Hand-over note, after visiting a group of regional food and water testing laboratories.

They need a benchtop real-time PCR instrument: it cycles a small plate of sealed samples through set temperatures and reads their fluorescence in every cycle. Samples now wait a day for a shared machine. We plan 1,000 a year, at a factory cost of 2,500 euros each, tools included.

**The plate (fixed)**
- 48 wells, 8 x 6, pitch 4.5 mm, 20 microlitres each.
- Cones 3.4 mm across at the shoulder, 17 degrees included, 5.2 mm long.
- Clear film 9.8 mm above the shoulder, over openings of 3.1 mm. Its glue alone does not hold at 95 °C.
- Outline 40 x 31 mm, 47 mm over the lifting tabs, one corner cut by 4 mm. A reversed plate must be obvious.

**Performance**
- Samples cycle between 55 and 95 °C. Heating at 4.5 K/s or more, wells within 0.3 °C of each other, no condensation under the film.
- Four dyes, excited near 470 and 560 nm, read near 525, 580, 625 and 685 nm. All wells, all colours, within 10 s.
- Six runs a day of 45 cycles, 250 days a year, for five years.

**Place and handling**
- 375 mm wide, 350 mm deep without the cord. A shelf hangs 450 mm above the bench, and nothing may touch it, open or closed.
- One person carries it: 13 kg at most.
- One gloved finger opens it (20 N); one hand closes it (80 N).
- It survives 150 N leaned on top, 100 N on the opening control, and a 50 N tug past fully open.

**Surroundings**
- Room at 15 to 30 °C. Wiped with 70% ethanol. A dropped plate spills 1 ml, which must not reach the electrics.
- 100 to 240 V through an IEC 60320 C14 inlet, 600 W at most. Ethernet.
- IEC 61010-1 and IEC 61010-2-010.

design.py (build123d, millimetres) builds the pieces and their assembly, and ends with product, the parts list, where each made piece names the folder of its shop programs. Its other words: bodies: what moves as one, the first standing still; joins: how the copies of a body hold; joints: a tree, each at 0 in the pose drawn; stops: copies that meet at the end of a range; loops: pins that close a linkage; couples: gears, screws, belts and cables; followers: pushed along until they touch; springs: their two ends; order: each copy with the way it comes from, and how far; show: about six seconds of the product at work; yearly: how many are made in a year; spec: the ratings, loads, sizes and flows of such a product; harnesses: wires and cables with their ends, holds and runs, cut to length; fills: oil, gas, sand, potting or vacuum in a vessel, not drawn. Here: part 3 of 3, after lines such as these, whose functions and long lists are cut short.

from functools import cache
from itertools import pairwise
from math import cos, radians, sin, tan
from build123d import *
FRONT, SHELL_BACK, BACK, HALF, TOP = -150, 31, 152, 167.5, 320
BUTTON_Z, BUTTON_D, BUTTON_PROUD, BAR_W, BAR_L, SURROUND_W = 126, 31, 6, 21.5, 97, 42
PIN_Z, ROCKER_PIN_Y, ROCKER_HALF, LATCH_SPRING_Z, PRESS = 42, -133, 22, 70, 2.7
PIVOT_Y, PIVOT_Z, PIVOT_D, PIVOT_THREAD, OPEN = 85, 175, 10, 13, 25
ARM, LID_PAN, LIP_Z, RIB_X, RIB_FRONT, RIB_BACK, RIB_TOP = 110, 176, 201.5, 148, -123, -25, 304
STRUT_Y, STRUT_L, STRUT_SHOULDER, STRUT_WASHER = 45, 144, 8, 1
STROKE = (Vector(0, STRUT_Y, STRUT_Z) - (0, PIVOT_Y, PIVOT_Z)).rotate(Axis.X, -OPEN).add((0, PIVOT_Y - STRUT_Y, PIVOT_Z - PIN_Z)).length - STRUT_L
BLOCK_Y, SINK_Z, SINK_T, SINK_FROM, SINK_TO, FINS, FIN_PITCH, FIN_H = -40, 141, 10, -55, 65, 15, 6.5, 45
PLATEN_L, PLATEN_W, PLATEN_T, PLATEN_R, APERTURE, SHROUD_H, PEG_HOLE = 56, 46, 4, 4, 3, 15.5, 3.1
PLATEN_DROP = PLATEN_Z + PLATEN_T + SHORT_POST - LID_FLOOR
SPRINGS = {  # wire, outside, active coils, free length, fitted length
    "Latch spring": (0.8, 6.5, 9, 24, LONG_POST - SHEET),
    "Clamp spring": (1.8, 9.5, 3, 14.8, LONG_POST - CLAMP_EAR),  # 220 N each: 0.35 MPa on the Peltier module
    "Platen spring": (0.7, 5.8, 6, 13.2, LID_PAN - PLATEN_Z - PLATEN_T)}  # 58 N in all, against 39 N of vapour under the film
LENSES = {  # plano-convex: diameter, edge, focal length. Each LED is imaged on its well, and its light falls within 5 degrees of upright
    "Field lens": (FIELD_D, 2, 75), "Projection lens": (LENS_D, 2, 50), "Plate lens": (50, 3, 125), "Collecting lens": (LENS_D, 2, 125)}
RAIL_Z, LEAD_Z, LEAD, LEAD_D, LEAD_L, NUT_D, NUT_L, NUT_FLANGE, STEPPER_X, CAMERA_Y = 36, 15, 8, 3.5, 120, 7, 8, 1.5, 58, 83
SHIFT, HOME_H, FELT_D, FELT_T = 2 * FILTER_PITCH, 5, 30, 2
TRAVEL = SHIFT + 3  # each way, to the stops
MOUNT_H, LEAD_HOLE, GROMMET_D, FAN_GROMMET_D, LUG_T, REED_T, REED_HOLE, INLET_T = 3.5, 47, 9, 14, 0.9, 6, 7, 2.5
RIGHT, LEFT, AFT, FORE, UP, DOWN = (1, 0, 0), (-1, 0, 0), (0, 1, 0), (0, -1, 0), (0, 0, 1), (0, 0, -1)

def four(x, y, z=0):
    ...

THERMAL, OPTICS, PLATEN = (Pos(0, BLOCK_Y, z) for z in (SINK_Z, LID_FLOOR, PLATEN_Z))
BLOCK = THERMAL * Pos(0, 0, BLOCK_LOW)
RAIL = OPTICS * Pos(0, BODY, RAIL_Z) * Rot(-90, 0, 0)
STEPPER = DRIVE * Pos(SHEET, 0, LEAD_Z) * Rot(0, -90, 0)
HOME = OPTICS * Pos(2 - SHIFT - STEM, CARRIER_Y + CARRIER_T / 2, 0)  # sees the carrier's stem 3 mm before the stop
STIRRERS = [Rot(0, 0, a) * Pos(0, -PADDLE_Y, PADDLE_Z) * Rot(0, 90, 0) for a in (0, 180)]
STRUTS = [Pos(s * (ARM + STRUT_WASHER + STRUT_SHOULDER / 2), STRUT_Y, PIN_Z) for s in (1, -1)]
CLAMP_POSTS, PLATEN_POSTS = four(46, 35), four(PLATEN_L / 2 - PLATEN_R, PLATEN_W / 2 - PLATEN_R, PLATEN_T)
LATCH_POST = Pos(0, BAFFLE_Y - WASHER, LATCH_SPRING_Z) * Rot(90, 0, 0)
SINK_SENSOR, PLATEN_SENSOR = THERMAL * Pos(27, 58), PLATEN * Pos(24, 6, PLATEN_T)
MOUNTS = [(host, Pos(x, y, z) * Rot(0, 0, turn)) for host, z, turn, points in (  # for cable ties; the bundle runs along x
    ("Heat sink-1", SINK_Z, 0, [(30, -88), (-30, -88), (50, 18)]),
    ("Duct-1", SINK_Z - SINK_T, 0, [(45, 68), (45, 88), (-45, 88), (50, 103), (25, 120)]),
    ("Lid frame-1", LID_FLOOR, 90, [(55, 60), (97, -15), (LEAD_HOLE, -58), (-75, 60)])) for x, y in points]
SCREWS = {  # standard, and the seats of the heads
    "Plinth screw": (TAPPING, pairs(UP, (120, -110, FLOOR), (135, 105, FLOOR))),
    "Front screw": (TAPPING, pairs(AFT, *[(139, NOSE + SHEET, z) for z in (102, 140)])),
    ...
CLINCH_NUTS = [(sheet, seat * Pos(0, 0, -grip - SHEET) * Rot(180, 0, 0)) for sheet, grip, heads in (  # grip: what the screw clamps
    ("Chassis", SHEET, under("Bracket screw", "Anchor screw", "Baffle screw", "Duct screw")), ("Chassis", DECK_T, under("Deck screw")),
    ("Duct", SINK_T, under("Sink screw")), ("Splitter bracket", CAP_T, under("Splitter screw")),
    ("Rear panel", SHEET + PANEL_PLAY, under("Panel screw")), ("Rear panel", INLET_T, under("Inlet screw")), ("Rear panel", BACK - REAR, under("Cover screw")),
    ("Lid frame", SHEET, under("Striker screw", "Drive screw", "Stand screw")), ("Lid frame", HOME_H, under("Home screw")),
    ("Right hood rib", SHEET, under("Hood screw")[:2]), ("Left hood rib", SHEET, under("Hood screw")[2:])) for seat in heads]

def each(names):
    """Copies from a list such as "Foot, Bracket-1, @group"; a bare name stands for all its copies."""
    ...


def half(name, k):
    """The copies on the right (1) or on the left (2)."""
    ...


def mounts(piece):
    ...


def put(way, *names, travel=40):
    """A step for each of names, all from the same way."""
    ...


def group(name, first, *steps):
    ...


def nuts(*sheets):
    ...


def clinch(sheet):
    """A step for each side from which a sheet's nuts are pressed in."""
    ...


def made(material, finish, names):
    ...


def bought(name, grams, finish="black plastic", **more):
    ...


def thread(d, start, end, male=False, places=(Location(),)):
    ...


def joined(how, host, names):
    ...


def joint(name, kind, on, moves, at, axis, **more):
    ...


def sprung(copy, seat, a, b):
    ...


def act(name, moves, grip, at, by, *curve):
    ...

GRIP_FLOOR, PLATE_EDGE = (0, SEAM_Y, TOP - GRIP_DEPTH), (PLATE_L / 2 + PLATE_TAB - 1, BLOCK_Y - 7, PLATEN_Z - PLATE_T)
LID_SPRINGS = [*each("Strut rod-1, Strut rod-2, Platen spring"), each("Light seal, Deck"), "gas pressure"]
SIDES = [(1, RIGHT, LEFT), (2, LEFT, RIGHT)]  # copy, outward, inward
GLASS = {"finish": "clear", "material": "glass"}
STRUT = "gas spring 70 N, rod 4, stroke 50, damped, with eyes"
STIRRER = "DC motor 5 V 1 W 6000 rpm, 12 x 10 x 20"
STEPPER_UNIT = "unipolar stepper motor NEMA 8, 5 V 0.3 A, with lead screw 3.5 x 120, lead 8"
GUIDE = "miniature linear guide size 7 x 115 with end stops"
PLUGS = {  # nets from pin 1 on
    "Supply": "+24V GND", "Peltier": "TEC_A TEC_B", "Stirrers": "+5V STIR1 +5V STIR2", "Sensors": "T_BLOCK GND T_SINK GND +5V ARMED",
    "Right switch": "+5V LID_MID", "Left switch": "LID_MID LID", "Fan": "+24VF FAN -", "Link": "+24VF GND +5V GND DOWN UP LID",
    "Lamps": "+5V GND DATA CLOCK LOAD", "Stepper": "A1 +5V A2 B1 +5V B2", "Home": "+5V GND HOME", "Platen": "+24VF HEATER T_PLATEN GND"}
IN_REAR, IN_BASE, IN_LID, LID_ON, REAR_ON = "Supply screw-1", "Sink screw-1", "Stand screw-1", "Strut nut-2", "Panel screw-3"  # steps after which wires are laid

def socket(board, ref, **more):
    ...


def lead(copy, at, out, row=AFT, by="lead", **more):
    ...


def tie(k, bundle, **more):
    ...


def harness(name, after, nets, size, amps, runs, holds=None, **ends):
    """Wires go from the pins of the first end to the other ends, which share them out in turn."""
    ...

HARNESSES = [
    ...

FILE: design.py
    harness("Home", IN_LID, PLUGS["Home"], "AWG26", 0.02, [["plug", 110, "sensor"]],
            plug=socket("Optics board", "J7"), sensor=lead("Home sensor", (HOME * Pos(0, -4, 2.5)).position, FORE, RIGHT)),
    harness("Platen", IN_LID, PLUGS["Platen"], "AWG26 PTFE", 0.85,
            [["plug", 45, "floor"], *[["floor", 50, (LEAD_HOLE + x, BLOCK_Y, LID_PAN), end] for x, end in ((-1.2, "heater"), (1.2, "sensor"))]], {"floor": tie(11, 2.2)},
            plug=socket("Optics board", "J6", fitted_in_place=True), heater=lead("Platen heater", (PLATEN * Pos(20, 1, PLATEN_T + 0.8)).position, RIGHT),
            sensor=lead("Platen sensor", (PLATEN_SENSOR * Pos(2.5, 0, 1)).position, RIGHT))]

product = {
    "name": "48-well real-time qPCR instrument",
    "yearly": 1000,
    "pieces": {
        **made("PC-ABS V0", "#b4b3b8 paint", "Lid front, Lid top, Right lid side, Left lid side"),
        **made("PC-ABS V0", "#2b2f32 plastic", "Base front, Right base side, Left base side, Plinth"),
        **made("PC-ABS V0", "#4d5154 plastic", "Rear cover"),
        **made("PC-ABS V0", "#f07008 plastic", "Deck, Grip"),
        **made("PC-ABS V0", "#d3d7d6 plastic", "Surround"),
        **made("PC", "#1e1a1a clear plastic", "Light pipe"),
        **made("PBT-GF30 V0", "black plastic", "Shroud"),
        **made("zinc", "nickel", "Button"),
        **made("steel DC01", "black paint", "Chassis, Lid frame, Camera stand, Stepper bracket, Splitter bracket"),
        **made("galvanised steel DX51D", "zinc steel", "Rear panel, Duct, Baffle, Bracket, Strut anchor, Right hood rib, Left hood rib"),
        **made("stainless steel 304", "stainless steel", "Latch rocker, Striker"),
        **made("stainless steel 303", "stainless steel", "Latch pin, Pivot shaft"),
        **made("spring steel", "blackened steel", ", ".join(SPRINGS)),
        **made("acetal (POM)", "black plastic", "Pivot bush"),
        **made("aluminium 6063-T6", "aluminium", "Heat sink"),
        **made("aluminium 6061-T6", "black anodised aluminium", "Clamp frame, Platen, Optical body, Optics cap, Lamp head, Mirror wedge, Lens tube, Filter carrier"),
        **made("fine silver", "gold", "Block, Block base"),
        **made("stainless steel 316", "stainless steel", "Drive bearing, End bearing"),
        **made("PEEK", "#c2b08c plastic", "Paddle"),
        **made("PEEK", "black plastic", "Bezel"),
        **made("PTFE slideway liner", "dark grey plastic", "Striker pad"),
        **made("felt", "black felt", "Body felt, Camera felt"),
        **made("foam", "black foam", "Motor pad, Light seal, Bowl seal"),
        **made("FR4", "green plastic", "Controller, Optics board"),
        **made("FR4", "black plastic", "Green LED board, Blue LED board, Status board"),
        **{name: {"bought": standard} for name, (standard, _) in SCREWS.items()},
        **{name: {"bought": standard} for name, standard in {
            "Foot": "FOOT 20x5", "Clip": "DIN6799 3.2", "Standoff": "STANDOFF M3x8", "Lid standoff": "STANDOFF M3x8", "Earth stud": "STUD M4x10", "Clinch nut": "CLINCH M3",
            "Earth nut": "ISO10511 M4", "Strut nut": "ISO7040 M5", "Switch nut": "ISO10511 M3", "Latch nut": "ISO10511 M3", "Magnet": "MAGNET 6x5", "Pilot pin": "ISO2338 3x14",
            "Latch washer": "ISO7089 M3", "LED washer": "ISO7089 M3", "Strut washer": "ISO7089 M5", "Plug seal": "ORING 3.3x1"}.items()},  # the O-ring's compound is FKM
        "Latch post": bought("shoulder screw 4 x 20, M3", 3, "stainless steel", threads=thread(3, 0, -7, True)),
        "Clamp post": bought("shoulder screw 5 x 20, M4", 5.5, "stainless steel", threads=thread(4, 0, -6, True)),
        "Platen post": bought("shoulder screw 4 x 12, M3", 2, "stainless steel", threads=thread(3, 0, -3.8, True)),
        "Strut pin": bought("shoulder screw 6 x 8, M5", 6, "stainless steel", threads=thread(5, 0, -9, True)),
        "Strut rod": bought(STRUT, 12, "chrome"),
        "Strut cylinder": bought(STRUT, 30, "black paint"),
        "Badge": bought("self-adhesive domed badge 48 x 19, blank", 1.5, "#25282a plastic"),
        "Graphite pad": bought("self-adhesive graphite thermal pad 50 x 50 x 0.2", 0.5, material="graphite"),
        "Peltier module": bought("Peltier module 24 V 14 A, 50 x 50 x 3.8, sealed, for cycling to 150 C", 45, "white ceramic"),
        "Paddle magnet": bought("SmCo ring magnet 4 x 1.5 x 3, magnetised across", 0.27, "nickel"),
        "Drive magnet": bought("SmCo ring magnet 6 x 1.5 x 3, magnetised across", 0.66, "nickel"),
        "Lid grommet": bought("grommet, bore 6, for a hole of 9 in sheet of 1.5", 0.4, "black rubber", material="rubber EPDM"),
        "Fan grommet": bought("grommet, bore 11, for a hole of 14 in sheet of 1.5", 0.6, "black rubber", material="rubber EPDM"),
        "Stirrer motor": bought(STIRRER, 7, "zinc steel"),
        "Stirrer shaft": bought(STIRRER, 0.3, "steel"),
        "Block sensor": bought("NTC thermistor 10k, 0.05 K, glass probe 1.4 x 5", 0.02),
        "Sink sensor": bought("NTC thermistor 10k, surface type", 0.3),
        "Platen sensor": bought("NTC thermistor 10k, surface type, 150 C", 0.1),
        "Block cut-out": bought("thermal cut-out 120 C, normally closed", 0.6, "steel"),
        "Platen heater": bought("polyimide foil heater 24 V 20 W with thermal fuse, self-adhesive", 1, "#b06a10 plastic", material="polyimide"),
        "Power supply": bought("enclosed power supply 100-240 V ac to 24 V 450 W, with overload cut-off", 900, "aluminium", threads=thread(3, 0, 6, places=four(105, 30))),
        "Fan": bought("fan 92 x 25, 24 V 5 W, 110 m3/h", 100, material="PBT-GF30"),
        "Mains inlet": bought("IEC 60320 C14 inlet with switch and fuse T6.3 A, 250 V", 35),
        "Lid switch": bought("reed switch, flat case 23 x 14 x 6", 4),
        "Mirror": bought("front-surface mirror 15 x 16 x 1", 0.6, "chrome", material="glass"),
        "Beam splitter": bought("plate beam splitter 50:50, 35 x 35 x 1", 3, **GLASS),
        "Excitation filter": bought("band-pass filter 20 x 2 (542-582 nm right, 452-486 nm left)", 1.6, **GLASS),
        "Emission filter": bought("band-pass filter 15 x 2 (505-545, 562-596, 604-644, 665-705 nm)", 0.9, **GLASS),
        **{name: bought(f"lens {d}, f {focus}", grams, **GLASS) for (name, (d, _, focus)), grams in zip(LENSES.items(), (6, 2.5, 27, 2))},
        "Guide rail": bought(GUIDE, 24, "steel"),
        "Guide carriage": bought(GUIDE, 10, "steel", threads=thread(2, 8, 5, places=four(4, 6))),
        "Stepper": bought(STEPPER_UNIT, 55, "black paint", threads=thread(2, 0, -3.5, places=four(8, 8))),
        "Lead screw": bought(STEPPER_UNIT, 10, "stainless steel", threads=thread(LEAD_D, LEAD_L + 20, 23, True)),
        "Lead nut": bought("bronze lead nut 7 x 8 with flange, for a lead screw 3.5, lead 8", 2.7, "bronze", threads=thread(LEAD_D, -NUT_FLANGE, NUT_L)),
        "Home sensor": bought("reflective photo sensor 5 V, logic output", 1),
        "Camera": bought("CCD camera 2/3 inch, USB, 5 V 1.5 W, with 16 mm lens", 130, "black paint", threads=thread(3, 0, -6, places=four(17, 17))),
        "Tie mount": bought("self-adhesive cable tie mount 12 x 12", 0.3, "white plastic", material="PA6"),
        "PCR plate": bought("48-well PCR plate, pitch 4.5", 2, "white plastic", material="PP medical"),
    },
    "bodies": {
        "base": each("Chassis"),
        "lid": each("Lid frame, Pivot bush, Magnet, Striker, Striker pad, Shroud, Light seal, Platen spring, Plate lens, Optical body, Optics cap, Splitter bracket, "
                    "Beam splitter, Lamp head, Mirror wedge, Mirror, Lens tube, Excitation filter, Projection lens, Field lens, Green LED board, Blue LED board, "
                    "LED washer, Collecting lens, Body felt, Camera felt, Guide rail, Stepper bracket, Stepper, Home sensor, Camera stand, Camera, Optics board, "
                    "Lid standoff, Right hood rib, Left hood rib, Lid front, Lid top, Grip, Right lid side, Left lid side, Light pipe, Status board, Strut pin-3, "
                    "Strut pin-4, Strut washer-3, Strut washer-4, Strut nut-3, Strut nut-4, Earth stud-4, Earth nut-4, Lid grommet, Striker screw, Shroud screw, "
                    "Cap screw, Head screw, Splitter screw, Wedge screw, Tube screw, LED screw, Rail screw, Stepper screw, Drive screw, Home screw, Camera screw, "
                    "Stand screw, Optics board screw, Status screw, Lid top screw, Lid front screw, Lid side screw, Hood screw, " + mounts("Lid frame"))
        + [*nuts("Lid frame", "Right hood rib", "Left hood rib", "Splitter bracket")],
        "rocker": each("Latch rocker, Button, Button screw"),
        "platen": each("Platen, Platen heater, Platen sensor, Platen post"),
        "carrier": each("Filter carrier, Guide carriage, Emission filter, Lead nut, Carrier screw"),
        "lead screw": each("Lead screw"),
        "plate": each("PCR plate"),
        **{f"paddle {k}": each(f"Paddle-{k}, Paddle magnet-{k}, Drive magnet-{k}, Stirrer shaft-{k}") for k in (1, 2)},
        **{f"{part} {k}": [f"Strut {part}-{k}"] for k in (1, 2) for part in ("rod", "cylinder")},
    },
    "joins": [
        *joined("glue", "Plinth-1", "Foot"), *joined("glue", "Base front-1", "Badge, Surround"), *joined("glue", "Grip-1", "Lid top"),
        *joined("press", "Chassis-1", "Standoff, Earth stud-3"), *joined("press", "Rear panel-1", "Earth stud-1, Earth stud-2"),
        *joined("press", "Lid frame-1", "Lid standoff, Earth stud-4"), *[[f"Clinch nut-{i + 1}", sheet + "-1", "press"] for i, (sheet, _) in enumerate(CLINCH_NUTS)],
        *joined("snap", "Lid frame-1", "Pivot bush, Lid grommet"), *joined("snap", "Duct-1", "Fan grommet"), *joined("glue", "Striker-1", "Striker pad"),
        *joined("glue", "Heat sink-1", "Graphite pad-1"), *joined("glue", "Block base-1", "Graphite pad-2"), *joined("glue", "Clamp frame-1", "Bezel, Bowl seal"),
        *joined("braze", "Block-1", "Block base, Drive bearing"), *joined("glue", "Block-1", "Bezel, Block sensor, Block cut-out"), *joined("glue", "Heat sink-1", "Sink sensor, Motor pad"),
        *joined("glue", "Lid frame-1", "Magnet, Light seal, Plate lens"), *joined("glue", "Platen-1", "Platen heater, Platen sensor"), *joined("glue", "Optical body-1", "Collecting lens, Body felt"),
        *joined("glue", "Filter carrier-1", "Emission filter"), *joined("press", "Filter carrier-1", "Lead nut"), *joined("press", "Clamp frame-1", "Pilot pin"),
        *[[f"Tie mount-{i + 1}", host, "glue"] for i, (host, _) in enumerate(MOUNTS)],
        *joined("glue", "Mirror wedge-1", "Mirror"), *joined("glue", "Splitter bracket-1", "Beam splitter"), *joined("glue", "Camera-1", "Camera felt"),
        *[join for k in (1, 2) for join in (
            [f"Paddle magnet-{k}", f"Paddle-{k}", "glue"], [f"Drive magnet-{k}", f"Stirrer shaft-{k}", "glue"], [f"Paddle magnet-{k}", f"Drive magnet-{k}", "magnet"],
            *joined("glue", f"Lens tube-{k}", f"Excitation filter-{k}, Projection lens-{k}, Field lens-{k}"))],
    ],
    "joints": [
        joint("button", "hinge", "base", "rocker", (0, ROCKER_PIN_Y, PIN_Z), LEFT, range=[0, PRESS]),
        # The hooks hold the lid shut and both gas springs hold it open; once it is up, the button may be let go
        joint("lid", "hinge", "base", "lid", (0, PIVOT_Y, PIVOT_Z), LEFT, range=[0, OPEN], after={"button": PRESS}, holds_by=["Strut cylinder-1", "Strut rod-1"]),
        joint("platen", "slide", "lid", "platen", PLATEN.position, UP, range=[-PLATEN_DROP, 0]),
        # The plate only lies in the wells, and is lifted out under the open lid
        joint("plate", "slide", "base", "plate", PLATEN.position, UP, range=[0, 12], comes_out=True, after={"button": PRESS, "lid": OPEN}),
        joint("stepper", "hinge", "lid", "lead screw", STEPPER.position, RIGHT, range=[-360 * TRAVEL / LEAD, 360 * TRAVEL / LEAD]),
        joint("filters", "slide", "lid", "carrier", RAIL.position, RIGHT, range=[-TRAVEL, TRAVEL]),
        *[move for k, outward, _ in SIDES for move in (
            joint(f"stir {k}", "hinge", "base", f"paddle {k}", (BLOCK * STIRRERS[k - 1]).position, outward),
            joint(f"strut swing {k}", "hinge", "base", f"rod {k}", STRUTS[k - 1].position, LEFT),
            joint(f"strut {k}", "slide", f"rod {k}", f"cylinder {k}", STRUTS[k - 1].position, UP, range=[0, STROKE]))],
    ],
    "loops": [{"between": [f"cylinder {k}", "lid"], "at": STRUTS[k - 1].position + (0, 0, STRUT_L), "axis": LEFT} for k in (1, 2)],
    "couples": [{"follows": "filters", "drive": "stepper", "ratio": -LEAD / 360, "starts": 8, "between": ["Lead nut-1", "Lead screw-1"]}],
    "followers": [{"joint": "platen", "between": ["Platen-1", "PCR plate-1"], "toward": -1}],
    "stops": [{"joint": name, "at": at, "between": each(pair)} for name, at, pair in (
        ("button", 0, "Latch rocker, Latch post"), ("button", PRESS, "Latch rocker, Duct"),
        ("lid", OPEN, "Strut cylinder-1, Strut rod-1"), ("platen", -PLATEN_DROP, "Platen post-1, Lid frame"),
        ("filters", -TRAVEL, "Guide carriage, Guide rail"), ("filters", TRAVEL, "Guide carriage, Guide rail"))],
    "springs": [sprung("Latch spring-1", LATCH_POST, "base", "rocker"),
                *[sprung(copy, PLATEN * post, "platen", "lid") for copy, post in zip(each("Platen spring"), PLATEN_POSTS)]],
    "order": [
        group("shell", "Block", *put(DOWN, "Block base"), *put(RIGHT, "Drive bearing-1"), *put(LEFT, "Drive bearing-2")),
        *[step for k, outward, inward in SIDES for step in (
            group(f"paddle {k}", f"Paddle-{k}", *put(outward, f"Paddle magnet-{k}")), group(f"plug {k}", f"End bearing-{k}", *put(outward, f"Plug seal-{k}")),
            group(f"stirrer {k}", f"Stirrer motor-{k}, Stirrer shaft-{k}", *put(inward, f"Drive magnet-{k}")))],
        group("block", "@shell", *[step for k, _, inward in SIDES for step in put(inward, f"@paddle {k}", f"@plug {k}", travel=60)],  # the oil goes in before the last plug
              *put(RIGHT, "Block sensor"), *put(AFT, "Block cut-out"), *put(UP, "Bezel")),
        group("clamp", "Clamp frame", *put(UP, "Pilot pin, Bowl seal")),
        group("thermal unit", "Heat sink", *put(UP, mounts("Heat sink"), "Motor pad, Sink sensor, Graphite pad-1", "Peltier module", "Graphite pad-2", "@block",
                                                "@stirrer 1", "@stirrer 2", "@clamp", "Clamp spring", "Clamp post")),
        group("rear unit", "Rear panel", *clinch("Rear panel"), *put(AFT, "Earth stud-1, Earth stud-2", "Mains inlet", "Inlet screw"), *put(FORE, "Power supply, Fan"),
              *put(AFT, "Supply screw, Fan screw"), *put(FORE, "Earth nut-1, Earth nut-2", travel=12)),
        *[group(sheet.lower(), sheet, *clinch(sheet)) for sheet in ("Right hood rib", "Left hood rib")],
        group("duct", "Duct", *clinch("Duct"), *put(RIGHT, "Fan grommet"), *put(UP, mounts("Duct"))),
        group("wedge", "Mirror wedge", *put(DOWN, "Mirror")),
        group("splitter", "Splitter bracket", *clinch("Splitter bracket"), *put(DOWN, "Beam splitter")),
        group("lamps", "Lamp head", *put(DOWN, "@wedge", "Optics cap", "Head screw", "@splitter"), *put(UP, "Wedge screw, Splitter screw"),
              *[step for k, outward, _ in SIDES for step in put(outward, f"Lens tube-{k}", f"Excitation filter-{k}", f"Projection lens-{k}", f"Field lens-{k}",
                                                                ("Green", "Blue")[k - 1] + " LED board", half("LED washer", k), half("LED screw", k), travel=130)],
              *put(UP, "Tube screw")),
        group("motor", "Stepper bracket", *put(RIGHT, "Stepper, Lead screw", travel=130), *put(LEFT, "Stepper screw", travel=130)),
        group("filter drive", "Filter carrier", *put(LEFT, "Lead nut", travel=60), *put(AFT, "Emission filter"), *put(RIGHT, "@motor", travel=120)),
        group("camera", "Camera stand", *put(AFT, "Camera", travel=60), *put(FORE, "Camera screw, Camera felt")),
        group("top", "Lid top", *put(DOWN, "Grip")),
        group("hood", "Lid front", *put(AFT, "Light pipe", "Status board", "Status screw", "@right hood rib", "@left hood rib", "Lid front screw"),
              *put(RIGHT, "Right lid side"), *put(LEFT, "Left lid side"), *[step for k, _, inward in SIDES for step in put(inward, half("Lid side screw", k))],
              *put(AFT, "@top", travel=140), *put(DOWN, "Lid top screw", travel=50)),
        group("lid", "Lid frame", *clinch("Lid frame"), *put(DOWN, "Lid standoff", "Lid grommet"), *put(RIGHT, "Earth stud-4"),
              group("striker", "Striker", *put(UP, "Striker pad")), *put(FORE, "@striker", "Striker screw"),
              group("platen", "Platen", *put(UP, "Platen heater, Platen sensor, Platen spring")), *put(DOWN, "@platen"), *put(UP, "Tie mount-10, Tie mount-11", "Platen post", "Plate lens", "Optical body"),
              *put(DOWN, "Shroud", "Shroud screw", "Light seal"),
              *[step for k, outward, inward in SIDES for step in (
                  *put(outward, f"Pivot bush-{k}, Magnet-{k}, Strut washer-{k + 2}", f"Strut cylinder-{k}, Strut rod-{k}", f"Strut pin-{k + 2}", travel=130), *put(inward, f"Strut nut-{k + 2}"))],
              *put(UP, "@lamps", "Cap screw", "Optics board", "Optics board screw", "Home sensor", "Home screw", travel=100),
              *put(AFT, "Collecting lens", "Body felt", "Guide rail, Guide carriage", "Rail screw", "@filter drive", "Carrier screw", travel=120),
              *put(UP, "Drive screw", "Tie mount-9, Tie mount-12", "@camera", "Stand screw", travel=150), *put(LEFT, "Earth nut-4", travel=12),
              *put(UP, "@hood", travel=170), *put(DOWN, "Hood screw"), *put(RIGHT, "Pivot shaft", travel=330)),
        {"put": ["Chassis-1"]}, *clinch("Chassis"), *put(RIGHT, "Standoff", "Right base side"), *put(LEFT, "Earth stud-3", "Left base side"), *put(DOWN, "Plinth", "Foot"),
        *[step for k, _, inward in SIDES for step in put(inward, half("Base side screw", k))], *put(UP, "Plinth screw"), *put(LEFT, "Controller", "Controller screw"),
        *put(UP, "Bracket, Strut anchor", "Bracket screw, Anchor screw", "Latch rocker", travel=100), *put(RIGHT, "Latch pin", travel=60), *put(UP, "Clip"),
        *put(AFT, "Lid switch", travel=130), *put(FORE, "Cheek screw", travel=190), *put(AFT, "Switch nut"),
        *put(UP, "Baffle", "Baffle screw", "Latch washer", "Latch spring", travel=220), *put(FORE, "Latch post", travel=60), *put(AFT, "Latch nut"),
        *put(UP, "@duct", "Duct screw", travel=220),
        *put(FORE, "Base front", "Surround, Badge", "Button", travel=60), *put(AFT, "Front screw, Button screw"),
        *put(UP, "@thermal unit", "Sink screw", "Deck", "Deck screw", travel=150),
        *put(UP, "PCR plate"),  # the user loads it later, under the open lid
        {"put": ["@lid"], "path": [(0, -3.9, 0), (0, 0, 220)]},
        *[step for k, outward, inward in SIDES for step in (
            *put(outward, f"Pivot screw-{k}"), *put(AFT, f"Strut washer-{k}"), *put(outward, f"Strut pin-{k}", travel=16.8), *put(inward, f"Strut nut-{k}", travel=20))],
        *put(AFT, "@rear unit"), *[step for k, outward, _ in SIDES for step in put(outward, half("Panel screw", k))], *put(RIGHT, "Earth nut-3", travel=12),
        *put(AFT, "Rear cover", "Cover screw", travel=130),
    ],
    "harnesses": HARNESSES,
    "show": [
        {"move": {"button": PRESS}, "seconds": 0.4}, {"move": {"lid": OPEN}, "seconds": 1.3}, {"move": {"plate": 12}, "seconds": 0.6}, {"move": {"plate": 0}, "seconds": 0.6},
        {"move": {"lid": 0}, "seconds": 1.3}, {"move": {"button": 0}, "seconds": 0.3}, {"light": True, "seconds": 0.5},
        {"move": {"stir 1": 1440, "stir 2": 1440, "stepper": -360 * SHIFT / LEAD}, "seconds": 1.2, "steady": True},
    ],
    "fills": [{"in": "Block-1", "of": "silicone oil", "litres": 0.0042}],  # a sixth of the hollow stays gas, for the oil to expand into
    "spec": {
        "size": [336, 310, TOP], "grams": 11000, "volts": 230, "watts": 500, "range_c": [30, 100], "hot": {"Platen heater-1": 105},  # takes 100 to 240 V
        "wetted": ["PCR plate-1"], "meets": ["water", "ethanol"],
        "work": [{"drive": "stepper", "by": "motor", "out": "filters", "travel": 2 * TRAVEL, "newtons": 2, "rated": 14}],
        "loads": [{"on": "Grip-1", "newtons": 150, "way": DOWN}, {"on": "Button-1", "newtons": 100, "way": AFT}],
        "acts": [
            act("lid latch", "button", "Button-1", (0, FRONT - BUTTON_PROUD, BUTTON_Z), ["Latch spring-1", each("Latch rocker, Striker pad-1"), "lid's pull on the hooks"],
                (0, 12), (1.4, 12.4), (1.5, 4.9), (PRESS, 5.2)),
            act("let lid rise", "lid", "Grip-1", GRIP_FLOOR, LID_SPRINGS, (0, -45), (1.4, -8), (OPEN, -7)),
            act("take plate out", "plate", "PCR plate-1", PLATE_EDGE, [each("PCR plate, Block"), "suction"], (0, 1), (0.5, 0.02), (12, 0.02)),
            act("put plate in", "plate", "PCR plate-1", PLATE_EDGE, [each("PCR plate, Block")], (12, -0.02), (0, -0.02)),
            act("close lid", "lid", "Grip-1", GRIP_FLOOR, LID_SPRINGS, (OPEN, 8), (1.4, 9), (0, 47))],
    },
}
